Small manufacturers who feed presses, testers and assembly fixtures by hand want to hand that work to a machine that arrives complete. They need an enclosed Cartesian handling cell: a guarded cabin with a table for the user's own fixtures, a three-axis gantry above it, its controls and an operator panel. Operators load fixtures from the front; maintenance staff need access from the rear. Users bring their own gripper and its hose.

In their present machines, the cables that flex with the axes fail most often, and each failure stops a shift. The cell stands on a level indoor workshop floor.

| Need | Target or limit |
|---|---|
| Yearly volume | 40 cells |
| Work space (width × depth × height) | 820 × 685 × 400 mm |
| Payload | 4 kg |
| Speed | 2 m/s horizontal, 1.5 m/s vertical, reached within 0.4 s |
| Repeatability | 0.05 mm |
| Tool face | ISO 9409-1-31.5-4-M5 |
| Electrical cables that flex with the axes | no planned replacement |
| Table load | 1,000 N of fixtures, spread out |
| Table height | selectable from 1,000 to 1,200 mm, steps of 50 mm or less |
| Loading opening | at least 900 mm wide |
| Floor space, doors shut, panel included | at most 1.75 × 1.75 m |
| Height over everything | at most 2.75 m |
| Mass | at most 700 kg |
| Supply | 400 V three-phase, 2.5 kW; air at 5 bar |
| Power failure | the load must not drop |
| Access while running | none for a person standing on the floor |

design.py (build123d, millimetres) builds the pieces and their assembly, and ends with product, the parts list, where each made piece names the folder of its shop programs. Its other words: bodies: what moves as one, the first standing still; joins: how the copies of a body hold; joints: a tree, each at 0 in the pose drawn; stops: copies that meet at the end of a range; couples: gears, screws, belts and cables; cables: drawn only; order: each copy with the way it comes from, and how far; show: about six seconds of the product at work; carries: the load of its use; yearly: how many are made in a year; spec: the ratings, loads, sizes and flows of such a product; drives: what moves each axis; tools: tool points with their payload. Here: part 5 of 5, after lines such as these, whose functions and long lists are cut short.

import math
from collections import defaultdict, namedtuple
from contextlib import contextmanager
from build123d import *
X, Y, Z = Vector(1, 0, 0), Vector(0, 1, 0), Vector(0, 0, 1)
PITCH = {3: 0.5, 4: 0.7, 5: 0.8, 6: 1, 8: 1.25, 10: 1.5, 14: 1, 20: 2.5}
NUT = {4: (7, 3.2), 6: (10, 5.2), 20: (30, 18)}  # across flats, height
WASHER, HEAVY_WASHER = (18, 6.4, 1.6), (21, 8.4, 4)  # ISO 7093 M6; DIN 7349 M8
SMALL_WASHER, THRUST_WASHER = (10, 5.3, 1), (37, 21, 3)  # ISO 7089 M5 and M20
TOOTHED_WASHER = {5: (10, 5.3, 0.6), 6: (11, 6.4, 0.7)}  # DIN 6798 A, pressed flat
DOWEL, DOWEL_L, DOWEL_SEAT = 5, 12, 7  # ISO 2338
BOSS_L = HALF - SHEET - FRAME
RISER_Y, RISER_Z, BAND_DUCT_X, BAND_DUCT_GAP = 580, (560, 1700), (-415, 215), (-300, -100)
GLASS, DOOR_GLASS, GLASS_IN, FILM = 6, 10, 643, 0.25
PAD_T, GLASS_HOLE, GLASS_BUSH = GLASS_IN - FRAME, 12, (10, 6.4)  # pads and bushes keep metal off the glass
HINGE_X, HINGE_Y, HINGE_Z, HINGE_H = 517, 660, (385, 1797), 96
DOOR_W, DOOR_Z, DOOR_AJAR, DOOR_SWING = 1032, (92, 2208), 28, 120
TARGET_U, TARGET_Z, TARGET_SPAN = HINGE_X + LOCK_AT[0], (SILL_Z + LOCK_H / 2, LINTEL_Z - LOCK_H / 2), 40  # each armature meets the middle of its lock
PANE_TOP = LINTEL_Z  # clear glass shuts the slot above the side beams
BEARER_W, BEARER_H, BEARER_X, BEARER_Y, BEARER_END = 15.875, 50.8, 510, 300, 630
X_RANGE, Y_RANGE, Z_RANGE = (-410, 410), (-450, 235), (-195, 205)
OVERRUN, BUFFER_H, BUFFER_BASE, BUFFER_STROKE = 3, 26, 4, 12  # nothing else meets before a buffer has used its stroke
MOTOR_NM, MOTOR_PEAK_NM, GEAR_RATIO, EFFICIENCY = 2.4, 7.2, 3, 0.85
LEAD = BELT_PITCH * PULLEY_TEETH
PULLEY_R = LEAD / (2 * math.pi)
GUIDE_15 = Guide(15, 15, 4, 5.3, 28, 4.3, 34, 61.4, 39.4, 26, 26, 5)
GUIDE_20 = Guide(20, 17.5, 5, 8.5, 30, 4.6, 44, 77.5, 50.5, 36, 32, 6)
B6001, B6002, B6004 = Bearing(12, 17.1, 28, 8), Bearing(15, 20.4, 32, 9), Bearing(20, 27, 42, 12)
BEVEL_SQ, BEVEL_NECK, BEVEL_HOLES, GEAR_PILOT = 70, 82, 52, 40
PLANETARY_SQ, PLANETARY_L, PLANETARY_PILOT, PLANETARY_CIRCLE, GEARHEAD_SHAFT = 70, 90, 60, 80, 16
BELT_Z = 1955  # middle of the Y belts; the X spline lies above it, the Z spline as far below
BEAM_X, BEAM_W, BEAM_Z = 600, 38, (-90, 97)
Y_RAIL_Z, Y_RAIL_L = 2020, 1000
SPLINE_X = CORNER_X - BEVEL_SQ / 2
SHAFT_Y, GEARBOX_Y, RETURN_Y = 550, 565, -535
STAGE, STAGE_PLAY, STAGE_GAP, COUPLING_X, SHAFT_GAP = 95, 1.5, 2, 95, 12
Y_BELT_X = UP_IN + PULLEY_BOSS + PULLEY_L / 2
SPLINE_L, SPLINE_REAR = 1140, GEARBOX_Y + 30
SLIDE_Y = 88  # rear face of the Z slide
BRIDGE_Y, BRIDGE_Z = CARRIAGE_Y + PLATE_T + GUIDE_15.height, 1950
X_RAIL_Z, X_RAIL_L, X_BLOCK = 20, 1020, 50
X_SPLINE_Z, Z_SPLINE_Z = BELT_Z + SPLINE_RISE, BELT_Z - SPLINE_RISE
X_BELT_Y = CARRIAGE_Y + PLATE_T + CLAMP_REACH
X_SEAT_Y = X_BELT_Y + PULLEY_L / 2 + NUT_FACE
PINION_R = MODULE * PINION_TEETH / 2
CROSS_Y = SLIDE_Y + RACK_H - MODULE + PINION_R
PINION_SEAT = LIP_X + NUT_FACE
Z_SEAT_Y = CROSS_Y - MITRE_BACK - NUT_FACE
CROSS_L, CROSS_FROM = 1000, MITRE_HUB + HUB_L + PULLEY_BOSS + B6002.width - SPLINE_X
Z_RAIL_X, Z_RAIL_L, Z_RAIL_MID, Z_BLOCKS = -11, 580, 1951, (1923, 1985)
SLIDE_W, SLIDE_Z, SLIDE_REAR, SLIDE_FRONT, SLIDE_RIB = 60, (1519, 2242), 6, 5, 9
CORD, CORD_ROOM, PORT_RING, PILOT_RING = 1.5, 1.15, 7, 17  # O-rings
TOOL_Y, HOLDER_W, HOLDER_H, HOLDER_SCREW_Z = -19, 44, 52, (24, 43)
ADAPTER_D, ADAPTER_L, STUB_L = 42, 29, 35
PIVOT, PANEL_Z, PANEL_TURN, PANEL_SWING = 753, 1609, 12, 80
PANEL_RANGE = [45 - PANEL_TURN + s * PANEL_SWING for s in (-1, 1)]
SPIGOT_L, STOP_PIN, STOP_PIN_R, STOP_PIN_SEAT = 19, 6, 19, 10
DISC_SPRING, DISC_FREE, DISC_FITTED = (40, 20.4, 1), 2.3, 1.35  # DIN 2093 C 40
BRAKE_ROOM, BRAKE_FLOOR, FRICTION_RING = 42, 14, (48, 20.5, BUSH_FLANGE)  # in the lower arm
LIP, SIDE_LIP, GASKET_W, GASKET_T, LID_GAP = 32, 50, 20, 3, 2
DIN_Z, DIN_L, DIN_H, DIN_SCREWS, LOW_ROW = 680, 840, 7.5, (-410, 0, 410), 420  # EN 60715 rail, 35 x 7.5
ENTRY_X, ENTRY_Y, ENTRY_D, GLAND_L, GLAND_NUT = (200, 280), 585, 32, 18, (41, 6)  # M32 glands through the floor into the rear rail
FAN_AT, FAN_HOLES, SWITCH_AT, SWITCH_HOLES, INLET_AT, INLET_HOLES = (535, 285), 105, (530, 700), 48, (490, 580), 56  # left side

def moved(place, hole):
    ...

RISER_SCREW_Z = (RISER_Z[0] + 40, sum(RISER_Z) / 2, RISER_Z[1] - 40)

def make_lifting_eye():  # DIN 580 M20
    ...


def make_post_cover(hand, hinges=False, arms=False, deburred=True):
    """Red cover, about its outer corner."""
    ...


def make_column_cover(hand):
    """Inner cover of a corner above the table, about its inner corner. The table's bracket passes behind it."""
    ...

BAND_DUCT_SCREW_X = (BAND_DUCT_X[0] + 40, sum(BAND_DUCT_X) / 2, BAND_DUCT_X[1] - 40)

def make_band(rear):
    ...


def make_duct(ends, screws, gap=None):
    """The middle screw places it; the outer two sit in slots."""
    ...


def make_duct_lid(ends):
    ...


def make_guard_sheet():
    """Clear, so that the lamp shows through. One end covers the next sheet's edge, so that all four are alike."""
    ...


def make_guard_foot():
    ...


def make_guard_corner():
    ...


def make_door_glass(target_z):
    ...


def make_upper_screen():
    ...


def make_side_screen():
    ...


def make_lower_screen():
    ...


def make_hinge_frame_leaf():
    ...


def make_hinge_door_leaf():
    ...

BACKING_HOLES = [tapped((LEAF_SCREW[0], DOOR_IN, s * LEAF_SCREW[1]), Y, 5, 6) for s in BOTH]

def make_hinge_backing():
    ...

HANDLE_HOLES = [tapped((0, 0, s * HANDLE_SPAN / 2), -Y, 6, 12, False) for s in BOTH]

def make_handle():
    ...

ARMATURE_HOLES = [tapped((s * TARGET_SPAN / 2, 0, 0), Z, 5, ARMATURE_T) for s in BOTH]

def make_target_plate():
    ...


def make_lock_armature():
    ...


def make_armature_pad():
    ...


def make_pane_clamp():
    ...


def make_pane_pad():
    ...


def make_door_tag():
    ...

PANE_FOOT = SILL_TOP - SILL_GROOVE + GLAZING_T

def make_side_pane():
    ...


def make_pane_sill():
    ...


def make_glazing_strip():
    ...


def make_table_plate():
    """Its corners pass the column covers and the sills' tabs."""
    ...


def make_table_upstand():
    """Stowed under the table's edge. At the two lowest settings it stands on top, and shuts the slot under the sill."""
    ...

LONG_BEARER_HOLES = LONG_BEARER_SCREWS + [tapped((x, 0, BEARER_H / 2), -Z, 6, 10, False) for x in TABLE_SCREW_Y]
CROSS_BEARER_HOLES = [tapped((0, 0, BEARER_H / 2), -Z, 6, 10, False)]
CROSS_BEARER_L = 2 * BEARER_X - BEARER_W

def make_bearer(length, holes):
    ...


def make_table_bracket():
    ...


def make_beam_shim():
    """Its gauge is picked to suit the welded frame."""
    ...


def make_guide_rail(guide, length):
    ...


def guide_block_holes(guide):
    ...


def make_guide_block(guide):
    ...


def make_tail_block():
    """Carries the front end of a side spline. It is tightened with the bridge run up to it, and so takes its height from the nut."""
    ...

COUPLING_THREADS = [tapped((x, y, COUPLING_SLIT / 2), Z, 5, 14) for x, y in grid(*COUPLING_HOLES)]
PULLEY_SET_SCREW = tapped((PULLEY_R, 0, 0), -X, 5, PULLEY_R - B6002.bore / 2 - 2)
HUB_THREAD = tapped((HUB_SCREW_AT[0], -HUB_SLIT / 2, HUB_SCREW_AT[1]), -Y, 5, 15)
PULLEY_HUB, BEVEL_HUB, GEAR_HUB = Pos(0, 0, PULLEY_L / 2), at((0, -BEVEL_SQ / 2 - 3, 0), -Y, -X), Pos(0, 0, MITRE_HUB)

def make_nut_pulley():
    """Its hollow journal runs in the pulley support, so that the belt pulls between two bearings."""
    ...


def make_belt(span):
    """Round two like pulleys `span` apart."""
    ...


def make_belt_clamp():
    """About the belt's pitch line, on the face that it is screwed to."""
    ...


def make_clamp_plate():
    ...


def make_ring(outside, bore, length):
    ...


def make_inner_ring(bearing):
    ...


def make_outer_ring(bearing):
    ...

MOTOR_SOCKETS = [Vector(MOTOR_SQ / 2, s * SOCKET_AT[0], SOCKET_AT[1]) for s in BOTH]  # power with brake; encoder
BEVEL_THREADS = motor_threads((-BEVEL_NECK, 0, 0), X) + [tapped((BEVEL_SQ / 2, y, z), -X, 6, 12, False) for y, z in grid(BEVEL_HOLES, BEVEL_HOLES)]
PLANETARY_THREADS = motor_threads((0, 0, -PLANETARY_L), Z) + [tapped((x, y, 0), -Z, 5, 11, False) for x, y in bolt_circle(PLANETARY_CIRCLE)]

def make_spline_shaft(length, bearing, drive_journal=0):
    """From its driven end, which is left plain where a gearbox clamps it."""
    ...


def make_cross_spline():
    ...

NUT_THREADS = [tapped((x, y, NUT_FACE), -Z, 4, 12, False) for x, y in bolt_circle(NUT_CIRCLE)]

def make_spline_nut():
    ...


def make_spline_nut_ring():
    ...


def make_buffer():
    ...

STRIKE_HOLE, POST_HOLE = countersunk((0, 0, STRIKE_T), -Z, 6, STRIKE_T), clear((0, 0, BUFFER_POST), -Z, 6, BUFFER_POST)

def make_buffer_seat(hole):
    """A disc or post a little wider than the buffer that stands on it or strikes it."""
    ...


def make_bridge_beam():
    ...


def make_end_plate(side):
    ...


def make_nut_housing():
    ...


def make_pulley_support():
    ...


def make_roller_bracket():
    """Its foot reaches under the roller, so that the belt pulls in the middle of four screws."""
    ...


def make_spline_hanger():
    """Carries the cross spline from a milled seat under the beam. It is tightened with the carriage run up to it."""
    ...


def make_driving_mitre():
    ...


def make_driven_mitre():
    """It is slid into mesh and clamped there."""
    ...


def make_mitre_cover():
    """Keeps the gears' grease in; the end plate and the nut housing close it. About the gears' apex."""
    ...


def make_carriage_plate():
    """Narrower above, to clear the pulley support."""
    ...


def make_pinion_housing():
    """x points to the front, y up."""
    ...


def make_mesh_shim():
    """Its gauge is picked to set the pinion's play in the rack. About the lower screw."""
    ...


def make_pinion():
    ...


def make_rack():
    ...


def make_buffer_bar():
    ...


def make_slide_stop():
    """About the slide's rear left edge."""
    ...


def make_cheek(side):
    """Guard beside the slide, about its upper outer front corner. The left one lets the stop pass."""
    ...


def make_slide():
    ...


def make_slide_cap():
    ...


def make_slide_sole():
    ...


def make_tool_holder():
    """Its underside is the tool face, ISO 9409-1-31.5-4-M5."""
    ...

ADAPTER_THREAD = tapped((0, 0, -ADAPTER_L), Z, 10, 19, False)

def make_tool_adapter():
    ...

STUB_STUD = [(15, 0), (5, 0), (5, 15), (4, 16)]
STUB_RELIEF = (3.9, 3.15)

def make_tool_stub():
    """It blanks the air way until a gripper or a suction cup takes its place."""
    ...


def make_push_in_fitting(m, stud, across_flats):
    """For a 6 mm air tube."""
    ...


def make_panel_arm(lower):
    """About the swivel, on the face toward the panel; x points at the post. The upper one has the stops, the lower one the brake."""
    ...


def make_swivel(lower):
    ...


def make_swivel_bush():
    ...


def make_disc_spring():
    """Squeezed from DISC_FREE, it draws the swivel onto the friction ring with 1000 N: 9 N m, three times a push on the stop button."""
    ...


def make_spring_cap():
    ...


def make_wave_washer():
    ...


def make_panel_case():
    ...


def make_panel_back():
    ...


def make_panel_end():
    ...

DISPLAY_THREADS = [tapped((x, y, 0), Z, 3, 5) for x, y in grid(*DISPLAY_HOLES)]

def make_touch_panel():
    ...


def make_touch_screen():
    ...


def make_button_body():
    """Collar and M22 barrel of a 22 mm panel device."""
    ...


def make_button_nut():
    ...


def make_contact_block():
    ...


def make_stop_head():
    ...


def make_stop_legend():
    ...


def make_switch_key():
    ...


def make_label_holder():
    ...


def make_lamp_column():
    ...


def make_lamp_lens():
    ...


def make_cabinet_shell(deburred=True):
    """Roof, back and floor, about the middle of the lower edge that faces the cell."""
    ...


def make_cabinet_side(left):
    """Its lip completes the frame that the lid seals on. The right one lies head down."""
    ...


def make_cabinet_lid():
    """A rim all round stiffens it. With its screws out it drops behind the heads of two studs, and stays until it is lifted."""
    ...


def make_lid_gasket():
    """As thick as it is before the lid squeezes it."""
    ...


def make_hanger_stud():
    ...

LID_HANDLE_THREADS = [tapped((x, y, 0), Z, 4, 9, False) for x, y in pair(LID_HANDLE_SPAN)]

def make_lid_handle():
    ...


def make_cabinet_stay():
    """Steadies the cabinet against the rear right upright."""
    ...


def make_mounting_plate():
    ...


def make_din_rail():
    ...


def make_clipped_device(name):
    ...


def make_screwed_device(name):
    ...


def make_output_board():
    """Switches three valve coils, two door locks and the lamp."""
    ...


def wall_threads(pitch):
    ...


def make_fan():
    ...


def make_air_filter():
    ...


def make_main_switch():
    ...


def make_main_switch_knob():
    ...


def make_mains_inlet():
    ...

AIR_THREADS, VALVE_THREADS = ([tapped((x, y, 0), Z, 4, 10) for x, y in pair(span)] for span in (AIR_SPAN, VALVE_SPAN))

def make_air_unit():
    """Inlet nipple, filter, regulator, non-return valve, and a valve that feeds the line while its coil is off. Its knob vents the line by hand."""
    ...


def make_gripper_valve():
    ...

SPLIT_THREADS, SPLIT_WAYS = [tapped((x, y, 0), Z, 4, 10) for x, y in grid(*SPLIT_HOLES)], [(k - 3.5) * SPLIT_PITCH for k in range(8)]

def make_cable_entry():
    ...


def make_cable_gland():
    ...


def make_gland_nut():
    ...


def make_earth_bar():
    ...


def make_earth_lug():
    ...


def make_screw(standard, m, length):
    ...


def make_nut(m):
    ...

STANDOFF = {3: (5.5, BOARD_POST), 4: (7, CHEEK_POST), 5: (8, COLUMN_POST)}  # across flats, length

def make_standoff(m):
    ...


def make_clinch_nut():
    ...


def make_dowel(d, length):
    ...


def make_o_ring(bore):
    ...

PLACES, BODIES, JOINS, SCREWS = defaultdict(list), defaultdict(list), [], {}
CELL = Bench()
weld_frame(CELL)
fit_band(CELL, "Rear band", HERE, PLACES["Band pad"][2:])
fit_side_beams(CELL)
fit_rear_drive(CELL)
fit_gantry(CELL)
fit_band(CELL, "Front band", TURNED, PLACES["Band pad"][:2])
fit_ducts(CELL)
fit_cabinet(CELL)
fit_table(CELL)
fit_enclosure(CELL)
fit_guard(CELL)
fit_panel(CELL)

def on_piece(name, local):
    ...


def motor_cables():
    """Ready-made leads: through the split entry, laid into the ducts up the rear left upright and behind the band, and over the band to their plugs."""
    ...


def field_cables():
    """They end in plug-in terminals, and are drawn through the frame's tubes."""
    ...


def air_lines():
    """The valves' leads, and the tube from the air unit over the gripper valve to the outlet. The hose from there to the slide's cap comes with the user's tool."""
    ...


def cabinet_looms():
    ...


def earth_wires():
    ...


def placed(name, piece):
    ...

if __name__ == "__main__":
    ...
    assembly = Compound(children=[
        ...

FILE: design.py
        *placed("Y rail", make_guide_rail(GUIDE_20, Y_RAIL_L)),  # Y rail
        *placed("Guide block 20", make_guide_block(GUIDE_20)),  # Guide block 20
        *placed("Beam shim", make_beam_shim()),  # Beam shim
        *placed("Heavy washer M8", make_ring(*HEAVY_WASHER)),  # Heavy washer M8
        *placed("Bridge beam", make_bridge_beam()),  # Bridge beam
        *placed("X rail", make_guide_rail(GUIDE_15, X_RAIL_L)),  # X rail
        *placed("Guide block 15", make_guide_block(GUIDE_15)),  # Guide block 15
        *placed("Carriage plate", make_carriage_plate()),  # Carriage plate
        *placed("Belt clamp", make_belt_clamp()),  # Belt clamp
        *placed("Slide", make_slide()),  # Slide
        *placed("Z rail", make_guide_rail(GUIDE_15, Z_RAIL_L)),  # Z rail
        *placed("Rack", make_rack()),  # Rack
        *placed("Slide stop", make_slide_stop()),  # Slide stop
        *placed("Slide cap", make_slide_cap()),  # Slide cap
        *placed("Slide sole", make_slide_sole()),  # Slide sole
        *placed("Tool holder", make_tool_holder()),  # Tool holder
        *placed("Dowel 5x12", make_dowel(DOWEL, DOWEL_L)),  # Dowel 5x12
        *placed("Port seal", make_o_ring(PORT_RING)),  # Port seal
        *placed("Pilot seal", make_o_ring(PILOT_RING)),  # Pilot seal
        *placed("Air inlet", make_push_in_fitting(5, 5, 10)),  # Air inlet
        *placed("Tool adapter", make_tool_adapter()),  # Tool adapter
        *placed("Tool stub", make_tool_stub()),  # Tool stub
        *placed("Buffer bar", make_buffer_bar()),  # Buffer bar
        *placed("Buffer", make_buffer()),  # Buffer
        *placed("Pinion housing", make_pinion_housing()),  # Pinion housing
        *placed("Mesh shim", make_mesh_shim()),  # Mesh shim
        *placed("Spline nut ring", make_spline_nut_ring()),  # Spline nut ring
        *placed("Spline nut", make_spline_nut()),  # Spline nut
        *placed("Pinion", make_pinion()),  # Pinion
        *placed("Standoff M4", make_standoff(4)),  # Standoff M4
        *placed("Right cheek", make_cheek(1)),  # Right cheek
        *placed("Left cheek", make_cheek(-1)),  # Left cheek
        *placed("Spline shaft", make_spline_shaft(SPLINE_L, B6001)),  # Spline shaft
        *placed("Cross spline shaft", make_cross_spline()),  # Cross spline shaft
        *placed("Spline hanger", make_spline_hanger()),  # Spline hanger
        *placed("Driven mitre gear", make_driven_mitre()),  # Driven mitre gear
        *placed("Mitre cover", make_mitre_cover()),  # Mitre cover
        *placed("Right end plate", make_end_plate(1)),  # Right end plate
        *placed("Buffer post", make_buffer_seat(POST_HOLE)),  # Buffer post
        *placed("Left end plate", make_end_plate(-1)),  # Left end plate
        *placed("Nut housing", make_nut_housing()),  # Nut housing
        *placed("Nut pulley", make_nut_pulley()),  # Nut pulley
        *placed("Pulley support", make_pulley_support()),  # Pulley support
        *placed("Inner ring 6004", make_inner_ring(B6004)),  # Inner ring 6004
        *placed("Outer ring 6004", make_outer_ring(B6004)),  # Outer ring 6004
        *placed("Driving mitre gear", make_driving_mitre()),  # Driving mitre gear
        *placed("Roller bracket", make_roller_bracket()),  # Roller bracket
        *placed("Tail block", make_tail_block()),  # Tail block
        *placed("X belt", make_belt(2 * SPLINE_X)),  # X belt
        *placed("Y belt", make_belt(SHAFT_Y - RETURN_Y)),  # Y belt
        *placed("Clamp plate", make_clamp_plate()),  # Clamp plate
        *placed("Front band", make_band(False)),  # Front band
        *placed("Cabinet shell", make_cabinet_shell()),  # Cabinet shell
        *placed("Cabinet left side", make_cabinet_side(True)),  # Cabinet left side
        *placed("Cabinet right side", make_cabinet_side(False)),  # Cabinet right side
        *placed("Clinch nut", make_clinch_nut()),  # Clinch nut
        *placed("Hanger stud", make_hanger_stud()),  # Hanger stud
        *placed("Lid gasket", make_lid_gasket()),  # Lid gasket
        *placed("Cable gland", make_cable_gland()),  # Cable gland
        *placed("Gland nut", make_gland_nut()),  # Gland nut
        *placed("Earth lug", make_earth_lug()),  # Earth lug
        *placed("Toothed washer M6", make_ring(*TOOTHED_WASHER[6])),  # Toothed washer M6
        *placed("Mounting plate", make_mounting_plate()),  # Mounting plate
        *placed("Device rail", make_din_rail()),  # Device rail
        *placed("Circuit breaker", make_clipped_device("Circuit breaker")),  # Circuit breaker
        *placed("Contactor", make_clipped_device("Contactor")),  # Contactor
        *placed("Power supply", make_clipped_device("Power supply")),  # Power supply
        *placed("Safety controller", make_clipped_device("Safety controller")),  # Safety controller
        *placed("Terminal row", make_clipped_device("Terminal row")),  # Terminal row
        *placed("Path controller", make_clipped_device("Path controller")),  # Path controller
        *placed("Input module", make_clipped_device("Input module")),  # Input module
        *placed("Output module", make_clipped_device("Output module")),  # Output module
        *placed("Mains filter", make_screwed_device("Mains filter")),  # Mains filter
        *placed("Servo amplifier", make_screwed_device("Servo amplifier")),  # Servo amplifier
        *placed("Braking resistor", make_screwed_device("Braking resistor")),  # Braking resistor
        *placed("Standoff M3", make_standoff(3)),  # Standoff M3
        *placed("Output board", make_output_board()),  # Output board
        *placed("Earth bar", make_earth_bar()),  # Earth bar
        *placed("Toothed washer M5", make_ring(*TOOTHED_WASHER[5])),  # Toothed washer M5
        *placed("Fan", make_fan()),  # Fan
        *placed("Air filter", make_air_filter()),  # Air filter
        *placed("Nut M4", make_nut(4)),  # Nut M4
        *placed("Cable entry", make_cable_entry()),  # Cable entry
        *placed("Main switch", make_main_switch()),  # Main switch
        *placed("Main switch knob", make_main_switch_knob()),  # Main switch knob
        *placed("Mains inlet", make_mains_inlet()),  # Mains inlet
        *placed("Air unit", make_air_unit()),  # Air unit
        *placed("Gripper valve", make_gripper_valve()),  # Gripper valve
        *placed("Cabinet stay", make_cabinet_stay()),  # Cabinet stay
        *placed("Nut M6", make_nut(6)),  # Nut M6
        *placed("Cabinet lid", make_cabinet_lid()),  # Cabinet lid
        *placed("Lid handle", make_lid_handle()),  # Lid handle
        *placed("Riser duct", make_duct(RISER_Z, RISER_SCREW_Z)),  # Riser duct
        *placed("Riser duct lid", make_duct_lid(RISER_Z)),  # Riser duct lid
        *placed("Band duct", make_duct(BAND_DUCT_X, BAND_DUCT_SCREW_X, BAND_DUCT_GAP)),  # Band duct
        *placed("Band duct lid", make_duct_lid(BAND_DUCT_X)),  # Band duct lid
        *placed("Table bracket", make_table_bracket()),  # Table bracket
        *placed("Long bearer", make_bearer(2 * BEARER_END, LONG_BEARER_HOLES)),  # Long bearer
        *placed("Cross bearer", make_bearer(CROSS_BEARER_L, CROSS_BEARER_HOLES)),  # Cross bearer
        *placed("Table plate", make_table_plate()),  # Table plate
        *placed("Table upstand", make_table_upstand()),  # Table upstand
        *placed("Front door glass", make_door_glass(TARGET_Z[0])),  # Front door glass
        *placed("Door bush", make_ring(*GLASS_BUSH, DOOR_GLASS)),  # Door bush
        *placed("Glass bush", make_ring(*GLASS_BUSH, GLASS)),  # Glass bush
        *placed("Door tag", make_door_tag()),  # Door tag
        *placed("Lower screen", make_lower_screen()),  # Lower screen
        *placed("Upper screen", make_upper_screen()),  # Upper screen
        *placed("Hinge frame leaf", make_hinge_frame_leaf()),  # Hinge frame leaf
        *placed("Hinge door leaf", make_hinge_door_leaf()),  # Hinge door leaf
        *placed("Hinge backing", make_hinge_backing()),  # Hinge backing
        *placed("Handle", make_handle()),  # Handle
        *placed("Glass washer", make_ring(*WASHER)),  # Glass washer
        *placed("Armature pad", make_armature_pad()),  # Armature pad
        *placed("Lock armature", make_lock_armature()),  # Lock armature
        *placed("Armature plate", make_target_plate()),  # Armature plate
        *placed("Rear door glass", make_door_glass(TARGET_Z[1])),  # Rear door glass
        *placed("Hinge post cover", make_post_cover(1, hinges=True)),  # Hinge post cover
        *placed("Standoff M5", make_standoff(5)),  # Standoff M5
        *placed("Hinge column cover", make_column_cover(1)),  # Hinge column cover
        *placed("Panel post cover", make_post_cover(-1, arms=True)),  # Panel post cover
        *placed("Lock column cover", make_column_cover(-1)),  # Lock column cover
        *placed("Plain post cover", make_post_cover(-1)),  # Plain post cover
        *placed("Pane sill", make_pane_sill()),  # Pane sill
        *placed("Glazing strip", make_glazing_strip()),  # Glazing strip
        *placed("Pane pad", make_pane_pad()),  # Pane pad
        *placed("Side pane", make_side_pane()),  # Side pane
        *placed("Pane clamp", make_pane_clamp()),  # Pane clamp
        *placed("Side screen", make_side_screen()),  # Side screen
        *placed("Lamp column", make_lamp_column()),  # Lamp column
        *placed("Lamp lens", make_lamp_lens()),  # Lamp lens
        *placed("Lifting eye", make_lifting_eye()),  # Lifting eye
        *placed("Guard foot", make_guard_foot()),  # Guard foot
        *placed("Guard sheet", make_guard_sheet()),  # Guard sheet
        *placed("Guard corner", make_guard_corner()),  # Guard corner
        *placed("Panel case", make_panel_case()),  # Panel case
        *placed("Touch panel", make_touch_panel()),  # Touch panel
        *placed("Touch screen", make_touch_screen()),  # Touch screen
        *placed("Stop legend", make_stop_legend()),  # Stop legend
        *placed("Stop body", make_button_body()),  # Stop body
        *placed("Stop head", make_stop_head()),  # Stop head
        *placed("Button nut", make_button_nut()),  # Button nut
        *placed("Contact block", make_contact_block()),  # Contact block
        *placed("Label holder", make_label_holder()),  # Label holder
        *placed("Key switch body", make_button_body()),  # Key switch body
        *placed("Switch key", make_switch_key()),  # Switch key
        *placed("Panel end", make_panel_end()),  # Panel end
        *placed("Upper swivel", make_swivel(False)),  # Upper swivel
        *placed("Dowel 6x16", make_dowel(STOP_PIN, 16)),  # Dowel 6x16
        *placed("Wave washer", make_wave_washer()),  # Wave washer
        *placed("Lower swivel", make_swivel(True)),  # Lower swivel
        *placed("Panel back", make_panel_back()),  # Panel back
        *placed("Panel arm", make_panel_arm(False)),  # Panel arm
        *placed("Lower panel arm", make_panel_arm(True)),  # Lower panel arm
        *placed("Swivel bush", make_swivel_bush()),  # Swivel bush
        *placed("Friction ring", make_ring(*FRICTION_RING)),  # Friction ring
        *placed("Thrust washer", make_ring(*THRUST_WASHER)),  # Thrust washer
        *placed("Disc spring", make_disc_spring()),  # Disc spring
        *placed("Spring cap", make_spring_cap()),  # Spring cap
        *placed("Button screw M4x8", make_screw("ISO7380", 4, 8)),  # Button screw M4x8
        *placed("Button screw M4x10", make_screw("ISO7380", 4, 10)),  # Button screw M4x10
        *placed("Button screw M4x16", make_screw("ISO7380", 4, 16)),  # Button screw M4x16
        *placed("Button screw M5x8", make_screw("ISO7380", 5, 8)),  # Button screw M5x8
        *placed("Button screw M5x10", make_screw("ISO7380", 5, 10)),  # Button screw M5x10
        *placed("Button screw M5x20", make_screw("ISO7380", 5, 20)),  # Button screw M5x20
        *placed("Button screw M6x20", make_screw("ISO7380", 6, 20)),  # Button screw M6x20
        *placed("Cap screw M3x6", make_screw("ISO4762", 3, 6)),  # Cap screw M3x6
        *placed("Cap screw M4x10", make_screw("ISO4762", 4, 10)),  # Cap screw M4x10
        *placed("Cap screw M4x12", make_screw("ISO4762", 4, 12)),  # Cap screw M4x12
        *placed("Cap screw M4x16", make_screw("ISO4762", 4, 16)),  # Cap screw M4x16
        *placed("Cap screw M4x20", make_screw("ISO4762", 4, 20)),  # Cap screw M4x20
        *placed("Cap screw M4x25", make_screw("ISO4762", 4, 25)),  # Cap screw M4x25
        *placed("Cap screw M4x35", make_screw("ISO4762", 4, 35)),  # Cap screw M4x35
        *placed("Cap screw M4x40", make_screw("ISO4762", 4, 40)),  # Cap screw M4x40
        *placed("Cap screw M4x50", make_screw("ISO4762", 4, 50)),  # Cap screw M4x50
        *placed("Cap screw M5x12", make_screw("ISO4762", 5, 12)),  # Cap screw M5x12
        *placed("Cap screw M5x16", make_screw("ISO4762", 5, 16)),  # Cap screw M5x16
        *placed("Cap screw M5x20", make_screw("ISO4762", 5, 20)),  # Cap screw M5x20
        *placed("Cap screw M5x25", make_screw("ISO4762", 5, 25)),  # Cap screw M5x25
        *placed("Cap screw M5x30", make_screw("ISO4762", 5, 30)),  # Cap screw M5x30
        *placed("Cap screw M5x60", make_screw("ISO4762", 5, 60)),  # Cap screw M5x60
        *placed("Cap screw M6x8", make_screw("ISO4762", 6, 8)),  # Cap screw M6x8
        *placed("Cap screw M6x12", make_screw("ISO4762", 6, 12)),  # Cap screw M6x12
        *placed("Cap screw M6x16", make_screw("ISO4762", 6, 16)),  # Cap screw M6x16
        *placed("Cap screw M6x20", make_screw("ISO4762", 6, 20)),  # Cap screw M6x20
        *placed("Cap screw M6x25", make_screw("ISO4762", 6, 25)),  # Cap screw M6x25
        *placed("Cap screw M6x30", make_screw("ISO4762", 6, 30)),  # Cap screw M6x30
        *placed("Cap screw M6x35", make_screw("ISO4762", 6, 35)),  # Cap screw M6x35
        *placed("Cap screw M6x45", make_screw("ISO4762", 6, 45)),  # Cap screw M6x45
        *placed("Cap screw M6x50", make_screw("ISO4762", 6, 50)),  # Cap screw M6x50
        *placed("Cap screw M6x60", make_screw("ISO4762", 6, 60)),  # Cap screw M6x60
        *placed("Cap screw M6x70", make_screw("ISO4762", 6, 70)),  # Cap screw M6x70
        *placed("Cap screw M8x12", make_screw("ISO4762", 8, 12)),  # Cap screw M8x12
        *placed("Cap screw M8x30", make_screw("ISO4762", 8, 30)),  # Cap screw M8x30
        *placed("Cap screw M8x50", make_screw("ISO4762", 8, 50)),  # Cap screw M8x50
        *placed("Cap screw M8x60", make_screw("ISO4762", 8, 60)),  # Cap screw M8x60
        *placed("Countersunk screw M5x10", make_screw("ISO10642", 5, 10)),  # Countersunk screw M5x10
        *placed("Countersunk screw M5x16", make_screw("ISO10642", 5, 16)),  # Countersunk screw M5x16
        *placed("Countersunk screw M5x20", make_screw("ISO10642", 5, 20)),  # Countersunk screw M5x20
        *placed("Countersunk screw M5x25", make_screw("ISO10642", 5, 25)),  # Countersunk screw M5x25
        *placed("Countersunk screw M6x16", make_screw("ISO10642", 6, 16)),  # Countersunk screw M6x16
        *placed("Countersunk screw M6x25", make_screw("ISO10642", 6, 25)),  # Countersunk screw M6x25
        *placed("Set screw M5x8", make_screw("ISO4026", 5, 8)),  # Set screw M5x8
        *placed("Set screw M6x6", make_screw("ISO4026", 6, 6)),  # Set screw M6x6
        *placed("Set screw M10x10", make_screw("ISO4026", 10, 10)),  # Set screw M10x10
    ])


def made(material, finish, *names, **more):
    return {name: {"folder": name.lower().replace(" ", "_"), "material": material, "finish": finish, **more} for name in names}


def bought(name, finish, material=None, grams=None, **more):
    known = {"bought": name, "finish": finish, "material": material, "grams": grams, **more}
    return {word: value for word, value in known.items() if value}


def female(holes):
    return [{"male": False, "d": hole.d, "pitch": PITCH[hole.d], "from": hole.at, "to": hole.at + hole.along * hole.thread} for hole in holes]


def thread(male, d, z0, z1, pitch=None):
    return [{"male": male, "d": d, "pitch": pitch or PITCH[d], "from": [0, 0, z0], "to": [0, 0, z1]}]


def hinge(name, on, centre, axis, **more):
    return {"name": name, "type": "hinge", "on": on, "moves": name, "at": centre, "axis": axis, **more}


def follow(follower, drive, ratio, pair, **more):
    return {"follows": follower, "drive": drive, "ratio": ratio, "between": pair, **more}


def axis_drive(joint, motor, radius, speed):
    force = GEAR_RATIO * EFFICIENCY * 1000 / radius
    return {"joint": joint, "by": [f"Motor stator-{motor}", f"Motor rotor-{motor}"], "rated": round(MOTOR_NM * force), "peak": round(MOTOR_PEAK_NM * force), "speed": speed, "brake": True}


STEEL, SHEET_STEEL, ALLOY, EXTRUDED, BENT_ALLOY = "mild steel S235", "steel DC01", "aluminium 6061-T6", "aluminium 6063-T6", "aluminium 5052-H32"
WHITE, RED, GREY, BLACK, ZINC = "#f0f0ee paint", "#c8101a paint", "#8a8d90 paint", "black plastic", "zinc steel"
MOTOR = "AC servo motor 400 V 750 W, flange 80, 2.4 N m, 3000 rpm, with 24 V brake and multiturn encoder"
BEVEL_GEARBOX = "bevel gearbox 3:1, size 70, hollow shaft 16 with clamp hub, 25 N m peak, 3 arcmin"
GEARHEAD = "planetary gearbox 3:1, flange 70, plain shaft 16, 40 N m peak, 5 arcmin"
COUPLING = "two-piece rigid clamp coupling, bore 15, 34 x 50"
SPLINE_NUT, DOOR_HINGE = "rotary ball spline nut 16, preloaded, with support bearing", f"hinge 96 for a 10 mm glass door, 40 kg each, with stop at {DOOR_SWING} degrees"
FOOT, LAMP, TOUCH_PANEL = "machine foot M20 x 200, disc 120", "signal column 48, green LED 24 V 2 W", "touch panel 7 inch 24 V 12 W"
STOP, KEY_SWITCH, MAIN_SWITCH = "emergency stop button 22 mm, 30 mm head", "key switch 22 mm, two positions and a sprung third for reset", "main switch 400 V 16 A, 3 poles"
PULLEY, BELT, MITRE = "timing pulley AT5, 28 teeth, 25 wide", "timing belt AT5, 25 wide, steel cords", "mitre gear, module 2, 30 teeth, hardened and ground"
PICK, PLACE = {"X": -300, "Y": -350}, {"X": 320, "Y": 180}

product = {
    "name": "Enclosed Cartesian handling cell",
    "yearly": 40,
    "pieces": {
        **made(STEEL, WHITE, "Front left upright", "Front right upright", "Rear right upright", "Rear left upright", "Front bottom rail", "Rear bottom rail",
               "Front top rail", "Rear top rail", "Side bottom rail", "Side top rail", "Threaded sleeve", "Corner cap", "Band pad", "Pane tab", "Sill tab",
               "Hinge strap", "Arm tongue", "Cabinet bearer"),
        **made(STEEL, GREY, "Cabinet stay"),
        **made(STEEL, "black paint", "Long bearer", "Cross bearer"),
        **made(SHEET_STEEL, RED, "Hinge post cover", "Panel post cover", "Plain post cover"),
        **made(SHEET_STEEL, GREY, "Hinge column cover", "Lock column cover"),
        **made(SHEET_STEEL, WHITE, "Cabinet shell", "Cabinet left side", "Cabinet right side", "Cabinet lid"),
        **made("stainless steel 304", "stainless steel", "Clamp plate", "Pane clamp", "Armature plate", "Beam shim", "Mesh shim", "Spring cap"),
        **made(STEEL, ZINC, "Strike pad", "Jack block"),
        **made(EXTRUDED, "aluminium", "Side beam", "Bridge beam", "Slide"),
        **made(EXTRUDED, "black paint", "Pane sill", "Table upstand", "Guard foot", "Guard corner"),
        **made("PC", "clear", "Guard sheet"),
        **made(BENT_ALLOY, "aluminium", "Right cheek", "Left cheek", "Panel case", "Panel back", "Mounting plate"),
        **made(ALLOY, "aluminium", "Front band", "Rear band", "Table plate", "Table bracket", "Motor plate", "Drive plate", "Return plate", "Tail block",
               "Return roller", "Tension sleeve", "Belt clamp", "Right end plate", "Left end plate", "Nut housing", "Roller bracket", "Spline hanger",
               "Pulley support", "Buffer post", "Carriage plate", "Pinion housing", "Buffer bar", "Slide stop", "Tool holder", "Panel arm", "Lower panel arm",
               "Panel end", "Upper swivel", "Lower swivel"),
        **made(ALLOY, "#2c2d2f paint", "Slide cap", "Slide sole"),
        **made("PETG", "#b4b7ba plastic", "Mitre cover"),
        **made(ALLOY, "#2c2d2f paint", "Tool adapter", threads=female([ADAPTER_THREAD])),
        **made("stainless steel 303", "stainless steel", "Tool stub", threads=thread(True, 10, STUB_RELIEF[1], STUB_STUD[-1][1])),
        **made("steel C45", "blackened steel", "Roller pin", "Plate spacer"),
        **made("steel C45", "steel", "Cross shaft", "Shaft extension"),
        **made("PET", "#c4c6c8 plastic", "Lower screen", "Upper screen"),
        **made("PET", "#a4a6a8 plastic", "Side screen"),
        **made("rubber EPDM", "black rubber", "Pane pad", "Armature pad"),
        **made("FR4", "green plastic", "Output board"),
        "Front door glass": bought("toughened glass 2116 x 1032 x 10, drilled for a lock at the foot", "clear", "glass"),
        "Rear door glass": bought("toughened glass 2116 x 1032 x 10, drilled for a lock at the head", "clear", "glass"),
        "Side pane": bought(f"toughened glass 1066 x {PANE_TOP - PANE_FOOT:.0f} x 6, drilled", "clear", "glass"),
        "Glass bush": bought("polyamide spacer 10 x 6.4 x 6", "white plastic", "PA6"),

        "Door bush": bought("polyamide spacer 10 x 6.4 x 10", "white plastic", "PA6"),
        "Glazing strip": bought("rubber U section 8 x 8 for 6 mm glass", "black rubber", "rubber EPDM"),
        "Glass washer": bought("polyamide washer 18 x 6.4 x 1.6", BLACK, "PA6"),
        "Hinge frame leaf": bought(DOOR_HINGE, "stainless steel", "stainless steel 304"),
        "Hinge door leaf": bought(DOOR_HINGE, "stainless steel", "stainless steel 304"),
        "Hinge backing": bought("backing plate for glass door hinge 96", "aluminium", ALLOY, threads=female(BACKING_HOLES)),
        "Handle": bought("bow handle 132, polyamide, with M6 inserts", BLACK, "PA6", threads=female(HANDLE_HOLES)),
        "Door lock": bought("magnetic guard lock 24 V 6 W, 500 N, with latching magnet and two safety outputs", "#55585a paint", grams=630),
        "Lock armature": bought("coded armature for the guard lock", ZINC, STEEL, threads=female(ARMATURE_HOLES)),
        "Door switch": bought("coded safety sensor 24 V 1 W, two safety outputs, off beyond 10 mm", "#55585a plastic", grams=40),
        "Door tag": bought("coded target 30 x 16, to be bonded", "#b4b7ba plastic", "PC"),
        "Door bumper": bought("self-adhesive rubber bumper 20 x 2", "white rubber", "TPU"),
        "Foot disc": bought(FOOT, BLACK, "PA6-GF30"),
        "Foot stem": bought(FOOT, ZINC, STEEL, threads=thread(True, 20, 47, 240)),
        "Lifting eye": bought("lifting eye bolt DIN 580 M20", ZINC, STEEL, threads=thread(True, 20, 0, -30)),
        "Motor stator": bought(MOTOR, "black paint", grams=2500, threads=[{"male": True, "d": 16, "pitch": 0.75, "from": socket, "to": socket + X * 4} for socket in MOTOR_SOCKETS]),
        "Motor rotor": bought(MOTOR, "steel", grams=1100),
        "Motor plug": bought("angled circular plug M16, keyed, with screw collar", "chrome", grams=70, threads=thread(False, 16, 0, 4, 0.75)),
        "Bevel case": bought(BEVEL_GEARBOX, "aluminium", grams=1500, threads=female(BEVEL_THREADS)),
        "Bevel pinion": bought(BEVEL_GEARBOX, "steel", grams=200),
        "Bevel wheel": bought(BEVEL_GEARBOX, "steel", grams=500, threads=female([moved(BEVEL_HUB, HUB_THREAD)])),
        "Planetary case": bought(GEARHEAD, "aluminium", grams=750, threads=female(PLANETARY_THREADS)),
        "Planetary sun": bought(GEARHEAD, "steel", grams=200),
        "Planetary carrier": bought(GEARHEAD, "steel", grams=250),
        "Coupling base": bought(COUPLING, "blackened steel", "steel C45", threads=female(COUPLING_THREADS)),
        "Coupling cap": bought(COUPLING, "blackened steel", "steel C45"),
        "Spline shaft": bought(f"ball spline shaft 16, splined over {SPLINE_L}, hardened and ground, one journal", "steel", "hardened shaft steel"),
        "Cross spline shaft": bought(f"ball spline shaft 16, splined over {CROSS_L}, hardened and ground, two journals", "steel", "hardened shaft steel"),
        "Rack": bought("rack, module 1.5, 15 x 20 x 500, hardened and ground, drilled from the side", "steel", "steel C45"),
        "Pinion": bought("spur gear, module 1.5, 30 teeth, hardened and ground, for face mounting", "steel", "steel C45"),
        "Spline nut": bought(SPLINE_NUT, "steel", grams=300, threads=female(NUT_THREADS)),
        "Spline nut ring": bought(SPLINE_NUT, "steel", grams=220),
        "Y rail": bought(f"profile rail 20 x {Y_RAIL_L}", "steel", "bearing steel 100Cr6"),
        "X rail": bought(f"profile rail 15 x {X_RAIL_L}", "steel", "bearing steel 100Cr6"),
        "Z rail": bought(f"profile rail 15 x {Z_RAIL_L}", "steel", "bearing steel 100Cr6"),
        "Guide block 20": bought("ball carriage for profile rail 20, sealed, 17.8 kN", "steel", grams=300, threads=female(guide_block_holes(GUIDE_20))),
        "Guide block 15": bought("ball carriage for profile rail 15, sealed, 11.4 kN", "steel", grams=180, threads=female(guide_block_holes(GUIDE_15))),
        "Shaft pulley": bought(f"{PULLEY}, bore 15, keyway", "aluminium", ALLOY, threads=female([PULLEY_SET_SCREW])),
        "Stage pulley": bought(f"{PULLEY}, bore 15, clamp hub", "blackened steel", "steel C45", threads=female([moved(PULLEY_HUB, HUB_THREAD)])),
        "Gearhead pulley": bought(f"{PULLEY}, bore 16, clamp hub", "blackened steel", "steel C45", threads=female([moved(PULLEY_HUB, HUB_THREAD)])),
        "Nut pulley": bought(f"{PULLEY}, for face mounting, with journal 20", "blackened steel", "steel C45"),
        # The belts have no covers of their own: the locked doors and the panes guard them, and the sheets on top of the frame end 2520 above the floor
        "Stage belt": bought(f"{BELT}, endless, {2 * STAGE + LEAD} long", "black rubber", "TPU", flexible=True),
        "X belt": bought(f"{BELT}, open, {4 * SPLINE_X + LEAD:.0f} long", "black rubber", "TPU", flexible=True),
        "Y belt": bought(f"{BELT}, open, {2 * (SHAFT_Y - RETURN_Y) + LEAD} long", "black rubber", "TPU", flexible=True),
        "Driving mitre gear": bought(f"{MITRE}, for face mounting", "blackened steel", "steel C45"),
        "Driven mitre gear": bought(f"{MITRE}, bore 15, clamp hub", "blackened steel", "steel C45", threads=female([moved(GEAR_HUB, HUB_THREAD)])),
        # At full speed, with the rotating parts and the motor's push, the buffers take 94 J in Y (four at a time), 58 J in X (two at a time) and 33 J in Z
        "Buffer": bought(f"elastomer profile buffer 28 x {BUFFER_H}, stroke {BUFFER_STROKE}, 30 J, 41 J in an emergency", "black rubber", "TPE", 12),
        **{f"{ring} ring {size}": {"bought": f"BEARING {size}"} for ring in ("Inner", "Outer") for size in (6001, 6002, 6004)},
        "Lamp column": bought(LAMP, "aluminium", grams=260),
        "Lamp lens": bought(LAMP, "#d4f5cc plastic", grams=60),
        "Touch panel": bought(TOUCH_PANEL, "#b4b7ba paint", grams=900, threads=female(DISPLAY_THREADS)),
        "Touch screen": bought(TOUCH_PANEL, "#dfe8ee plastic", grams=60),
        "Stop body": bought(STOP, BLACK, grams=20, threads=thread(True, 22, 0, -12, 1)),
        "Stop head": bought(STOP, "red plastic", grams=15),
        "Stop legend": bought("emergency stop legend disc 42", "yellow plastic", "PC"),
        "Key switch body": bought(KEY_SWITCH, "chrome", grams=40, threads=thread(True, 22, 0, -12, 1)),
        "Switch key": bought(KEY_SWITCH, "chrome", grams=20),
        "Label holder": bought("label holder for a 22 mm switch", "#b4b7ba plastic", "PC"),
        "Button nut": bought("fixing ring M22 x 1", BLACK, "PA6", threads=thread(False, 22, 0, 6, 1)),
        "Contact block": bought("clip-on contact block 24 V 3 A, three contacts", BLACK, grams=30),
        "Swivel bush": bought("flanged plain bush 20 x 23 x 11.5, plastic", "grey plastic", "acetal (POM)"),
        "Friction ring": bought("friction lining 48 x 20.5 x 1.5, for dry running", "dark grey plastic", "phenolic laminate"),
        "Disc spring": bought(f"disc spring DIN 2093 C, 40 x 20.4 x 1, free height {DISC_FREE}, 1020 N", "blackened steel", "spring steel", flexible=True),
        "Thrust washer": {"bought": "ISO7089 M20"},
        "Wave washer": bought("wave spring 20.5 x 28, three waves, 80 N", "steel", "spring steel"),
        "Fan": bought("fan 120 x 38, 24 V 4 W", BLACK, grams=250, threads=female(wall_threads(FAN_HOLES))),
        "Main switch": bought(MAIN_SWITCH, "yellow plastic", grams=170, threads=female(wall_threads(SWITCH_HOLES))),
        "Main switch knob": bought(MAIN_SWITCH, "red plastic", grams=20),
        "Mains inlet": bought("appliance inlet CEE 400 V 16 A, 5 poles", "red plastic", grams=160, threads=female(wall_threads(INLET_HOLES))),
        "Air filter": bought("cabinet filter 128 with louvres and mat, IP54", "light grey plastic", grams=110),
        "Lid gasket": bought(f"self-adhesive closed-cell foam gasket, {GASKET_T} thick", "black rubber", "foam"),
        "Lid handle": bought("folding handle 124, with M4 inserts", BLACK, "PA6", threads=female(LID_HANDLE_THREADS)),
        "Hanger stud": bought("headed weld stud, neck 6 x 8, head 11", "steel", STEEL),
        "Cable entry": bought("split cable entry frame, eight inserts with strain relief, IP54", BLACK, "PA6", threads=female(SPLIT_THREADS)),
        "Air unit": bought("air service unit G1/4, 5 bar, with non-return valve and vent valve 24 V 2 W, open to the line without current, with locking hand knob", "aluminium", grams=520, threads=female(AIR_THREADS)),
        "Gripper valve": bought("3/2 solenoid valve, bistable, two coils 24 V 2 W", "aluminium", grams=140, threads=female(VALVE_THREADS)),
        "Air outlet": bought("self-closing push-in bulkhead union M14 x 1, for 6 mm tube", "chrome", "brass", threads=thread(True, 14, 0, -20)),
        "Air inlet": bought("push-in fitting M5, for 6 mm tube", "chrome", "brass", threads=thread(True, 5, 0, -5)),
        "Port seal": {"bought": f"ORING {PORT_RING}x{CORD}"},
        "Pilot seal": {"bought": f"ORING {PILOT_RING}x{CORD}"},
        **{f"{run} duct{part}": bought(f"wiring duct{part} 60 wide, cut for the {run.lower()}", "light grey plastic", "PVC") for run in ("Riser", "Band") for part in ("", " lid")},
        "Device rail": bought(f"top hat rail EN 60715, 35 x 7.5 x {DIN_L}", ZINC, SHEET_STEEL),
        "Circuit breaker": bought("circuit breaker 400 V C10, 3 poles", "light grey plastic", grams=350),
        "Contactor": bought("contactor 400 V 9 A, coil 24 V 3 W, mirror contact", "grey plastic", grams=300),
        "Power supply": bought("power supply 230 V to 24 V 10 A, rail mounted", "aluminium", grams=900),
        "Safety controller": bought("safety controller 24 V 4 W, eight two-channel inputs, reset and feedback inputs, delayed outputs 2 A", "yellow plastic", grams=300),
        "Terminal row": bought("row of 16 three-level plug-in terminal blocks, 20 A, six with a fuse: three of 4 A, three of 2 A", "grey plastic", grams=280),
        "Path controller": bought("three-axis path controller 24 V 15 W", "dark grey plastic", grams=650),
        "Input module": bought("input module 24 V 1 W, 16 channels", "light grey plastic", grams=90),
        "Output module": bought("output module 24 V 1 W, 16 channels", "light grey plastic", grams=90),
        "Mains filter": bought("mains filter 400 V 10 A", "aluminium", grams=900),
        "Servo amplifier": bought("servo amplifier 400 V, 3 A, 9 A peak, with safe torque off and a monitored two-pole brake output", "dark grey paint", grams=1900),
        "Braking resistor": bought("braking resistor 100 ohm 100 W, with thermal cut-out", "aluminium", grams=550),
        "Earth bar": bought("earth terminal bar, four ways, nickel-plated brass", "chrome", "brass"),
        "Earth lug": bought("earth ring terminal M6, 2.5 mm2", "brass", "copper"),
        "Frame grommet": bought("rubber grommet for a 25 mm hole, 6.4 mm wall", "black rubber", "rubber EPDM"),
        "Cable gland": bought("cable gland M32 x 1.5, long thread, four-hole insert", "grey plastic", "PA6", threads=thread(True, ENTRY_D, 0, -GLAND_L, 1.5)),
        "Gland nut": bought("lock nut for a cable gland, M32 x 1.5", "grey plastic", "PA6", threads=thread(False, ENTRY_D, 0, GLAND_NUT[1], 1.5)),
        "Weld boss": bought("weld boss M6, 16 x 12.5", "steel", STEEL, threads=thread(False, 6, 0, BOSS_L)),
        **{f"Standoff M{m}": bought(f"male-female hexagon standoff M{m} x {length} + 8, steel", ZINC, STEEL, threads=thread(True, m, 0, -8) + thread(False, m, length, length - 9))
           for m, (_, length) in STANDOFF.items()},
        "Washer M6": bought("large washer ISO7093 M6, 18 x 1.6", ZINC, STEEL),
        "Heavy washer M8": bought("heavy washer DIN 7349 M8, 21 x 4", ZINC, STEEL),
        **{f"Toothed washer M{m}": bought(f"toothed lock washer DIN 6798 A M{m}", ZINC, "spring steel") for m in TOOTHED_WASHER},
        "Key 5x25": bought("parallel key DIN6885 A 5 x 5 x 25, steel C45", "steel", "steel C45"),
        "Circlip": bought("shaft circlip DIN 471 12 x 1, groove 11.5 x 1.1", "blackened steel", "spring steel", flexible=True),
        "Clinch nut": {"bought": "CLINCH M5"},
        **{f"Dowel {size}": {"bought": f"ISO2338 {size}"} for size in ("5x12", "6x16")},
        "Small washer M5": {"bought": "ISO7089 M5"},
        **{f"Nut M{m}": {"bought": f"ISO4032 M{m}"} for m in NUT},
        # Every screw and stud of the gantry is set with threadlocker
        **{name: {"bought": f"{standard} M{m}x{length}"} for name, (standard, m, length) in SCREWS.items()},
    },
    "bodies": dict(BODIES),
    "joins": JOINS,
    "joints": [
        {"name": "Y", "type": "slide", "on": "frame", "moves": "bridge", "at": [BEAM_X, BRIDGE_Y, Y_RAIL_Z], "axis": Y, "range": Y_RANGE},
        {"name": "X", "type": "slide", "on": "bridge", "moves": "carriage", "at": [0, BRIDGE_Y, BRIDGE_Z], "axis": X, "range": X_RANGE},
        {"name": "Z", "type": "slide", "on": "carriage", "moves": "slide", "at": [Z_RAIL_X, SLIDE_Y, BRIDGE_Z], "axis": Z, "range": Z_RANGE},
        hinge("cross shaft", "frame", [0, SHAFT_Y, BELT_Z], X),
        hinge("Y gearhead", "frame", [0, SHAFT_Y, BELT_Z + STAGE], X),
        hinge("Y rotor", "frame", [-PLANETARY_L, SHAFT_Y, BELT_Z + STAGE], X),
        hinge("right roller", "frame", [Y_BELT_X, RETURN_Y, BELT_Z], X),
        hinge("left roller", "frame", [-Y_BELT_X, RETURN_Y, BELT_Z], X),
        hinge("X rotor", "frame", [SPLINE_X - BEVEL_NECK, GEARBOX_Y, X_SPLINE_Z], X),
        hinge("X spline", "frame", [SPLINE_X, GEARBOX_Y, X_SPLINE_Z], Y),
        hinge("X pulley", "bridge", [SPLINE_X, X_SEAT_Y, X_SPLINE_Z], Y),
        hinge("X roller", "bridge", [-SPLINE_X, X_BELT_Y, X_SPLINE_Z], Y),
        hinge("Z rotor", "frame", [BEVEL_NECK - SPLINE_X, GEARBOX_Y, Z_SPLINE_Z], -X),
        hinge("Z spline", "frame", [-SPLINE_X, GEARBOX_Y, Z_SPLINE_Z], Y),
        hinge("mitre nut", "bridge", [-SPLINE_X, Z_SEAT_Y, Z_SPLINE_Z], Y),
        hinge("cross spline", "bridge", [CROSS_FROM, CROSS_Y, Z_SPLINE_Z], X),
        hinge("pinion", "carriage", [PINION_SEAT, CROSS_Y, Z_SPLINE_Z], X),
        hinge("front door", "frame", [-HINGE_X, -HINGE_Y, HINGE_Z[0]], -Z, range=[-DOOR_AJAR, DOOR_SWING - DOOR_AJAR]),
        hinge("rear door", "frame", [HINGE_X, HINGE_Y, HINGE_Z[0]], -Z, range=[0, DOOR_SWING]),
        hinge("panel", "frame", [PIVOT, -PIVOT, PANEL_Z], Z, range=PANEL_RANGE, holds_by=["Friction ring-1", "Lower swivel-1"]),
    ],
    "stops": [
        {"joint": "front door", "at": -DOOR_AJAR, "between": ["Lock armature-1", "Door lock-1"]},
        {"joint": "front door", "at": DOOR_SWING - DOOR_AJAR, "between": ["Hinge door leaf-1", "Hinge frame leaf-1"]},
        {"joint": "rear door", "at": 0, "between": ["Lock armature-2", "Door lock-2"]},
        {"joint": "rear door", "at": DOOR_SWING, "between": ["Hinge door leaf-3", "Hinge frame leaf-3"]},
        *({"joint": "panel", "at": end, "between": ["Dowel 6x16-1", "Panel arm-1"]} for end in PANEL_RANGE),
    ],
    "couples": [
        follow("cross shaft", "Y", 360 / LEAD, ["Belt clamp-2", "Shaft pulley-1"], belt="Y belt-1"),  # the left belt pulls the bridge likewise
        follow("right roller", "cross shaft", 1, ["Return roller-1", "Shaft pulley-1"], belt="Y belt-1"),
        follow("left roller", "cross shaft", 1, ["Return roller-2", "Shaft pulley-2"], belt="Y belt-2"),
        follow("Y gearhead", "cross shaft", 1, ["Gearhead pulley-1", "Stage pulley-1"], belt="Stage belt-1"),
        follow("Y rotor", "Y gearhead", GEAR_RATIO, ["Planetary sun-1", "Planetary carrier-1"], unit=True),
        follow("X pulley", "X", 360 / LEAD, ["Belt clamp-1", "Nut pulley-1"], belt="X belt-1"),
        follow("X roller", "X pulley", 1, ["Return roller-3", "Nut pulley-1"], belt="X belt-1"),
        follow("X spline", "X pulley", 1, ["Spline shaft-1", "Spline nut-3"]),
        follow("X rotor", "X spline", GEAR_RATIO, ["Bevel pinion-1", "Bevel wheel-1"], unit=True),
        follow("pinion", "Z", -math.degrees(1 / PINION_R), ["Pinion-1", "Rack-1"]),
        follow("cross spline", "pinion", 1, ["Cross spline shaft-1", "Spline nut-1"]),
        follow("mitre nut", "cross spline", 1, ["Driving mitre gear-1", "Driven mitre gear-1"]),
        follow("Z spline", "mitre nut", 1, ["Spline shaft-2", "Spline nut-2"]),
        follow("Z rotor", "Z spline", GEAR_RATIO, ["Bevel pinion-2", "Bevel wheel-2"], unit=True),
    ],
    "drives": [axis_drive("Y", 1, PULLEY_R, 2000), axis_drive("X", 2, PULLEY_R, 2000), axis_drive("Z", 3, PINION_R, 1500)],
    "tools": [{"on": "Tool stub-1", "at": [0, TOOL_Y, SLIDE_Z[0] - ADAPTER_L - STUB_L], "payload_kg": 4}],
    "carries": [{"on": ["Table plate-1"], "newtons": 1000}],
    # Supply rails
    #   400 V, three phases and neutral, 10 A: inlet, main switch, breaker, filter, two contactors in series, three amplifiers.
    #   Earth: inlet to the bar on the mounting plate, and from there a wire each to frame, cabinet and lid; the motors have a core in their cables.
    #   24 V, 10 A: power supply, fed from the breaker, to six fuses in the terminal row; the loads draw 5.5 A.
    #     4 A each: amplifiers' logic with the brakes (2.5 A), output board (0.9 A, its own fuse 2 A), input and output modules.
    #     2 A each: safety controller with contactors and door switches (0.5 A), path controller (0.7 A), touch panel and fan (0.7 A).
    # Loads
    #   Motors X, Y, Z (1.9 A, 5.7 A peak): an amplifier each (3 A, 9 A peak), orange cable 4 x 0.75 + 2 x 0.34.
    #   Brakes (24 V, 0.5 A each): their amplifiers' brake outputs, orange cables. These open both poles, and a varistor lets the brake close in 15 ms.
    #   Encoders: the amplifiers' feedback inputs, green cables. Braking resistor: the amplifiers' common link.
    #   Vent valve and the gripper valve's two coils (0.1 A each): output board channels 1 to 3, fed through the safety controller, grey cables.
    #   Door locks (0.25 A each) and lamp (0.1 A): output board channels 4 to 6, over the terminal row, grey cables.
    #   Stop button, key switch, two locks and two door switches: two channels each to six of the safety controller's eight inputs; the key's third
    #   position resets it, and it reads the contactors' mirror contacts back. It lets the amplifiers stop the axes and close the brakes, and only
    #   100 ms later takes their torque off and drops both contactors. If the mains fails, the amplifiers do the same on the charge of their link.
    #   Touch panel (0.5 A): terminal row and path controller, grey cable through the upper arm. Fan (0.2 A): terminal row.
    "cables": motor_cables() + field_cables() + air_lines() + cabinet_looms() + earth_wires(),
    "order": CELL.steps,  # each weldment is coated after its last weld, and cables are pulled before the covers go on
    "show": [
        {"move": {"front door": -DOOR_AJAR}, "seconds": 0.8},
        {"light": True, "seconds": 0.2},
        {"move": PICK, "seconds": 0.8},
        {"move": {"Z": Z_RANGE[0]}, "seconds": 0.6},
        {"move": {"Z": 100}, "seconds": 0.6},
        {"move": PLACE, "seconds": 1.1},
        {"move": {"Z": Z_RANGE[0]}, "seconds": 0.6},
        {"move": {"Z": 0}, "seconds": 0.5},
        {"move": {"X": 0, "Y": 0}, "seconds": 0.7},
        {"move": {"front door": 0}, "seconds": 0.8},
    ],
    "spec": {"grams": 571000, "volts": 400, "watts": 2500,
             "flows": [{"of": "air", "bar": 5, "in": on_piece("Air inlet", (0, 0, 10)), "out": on_piece("Tool adapter", (0, 0, -8)), "bore": 2.5}]},
}
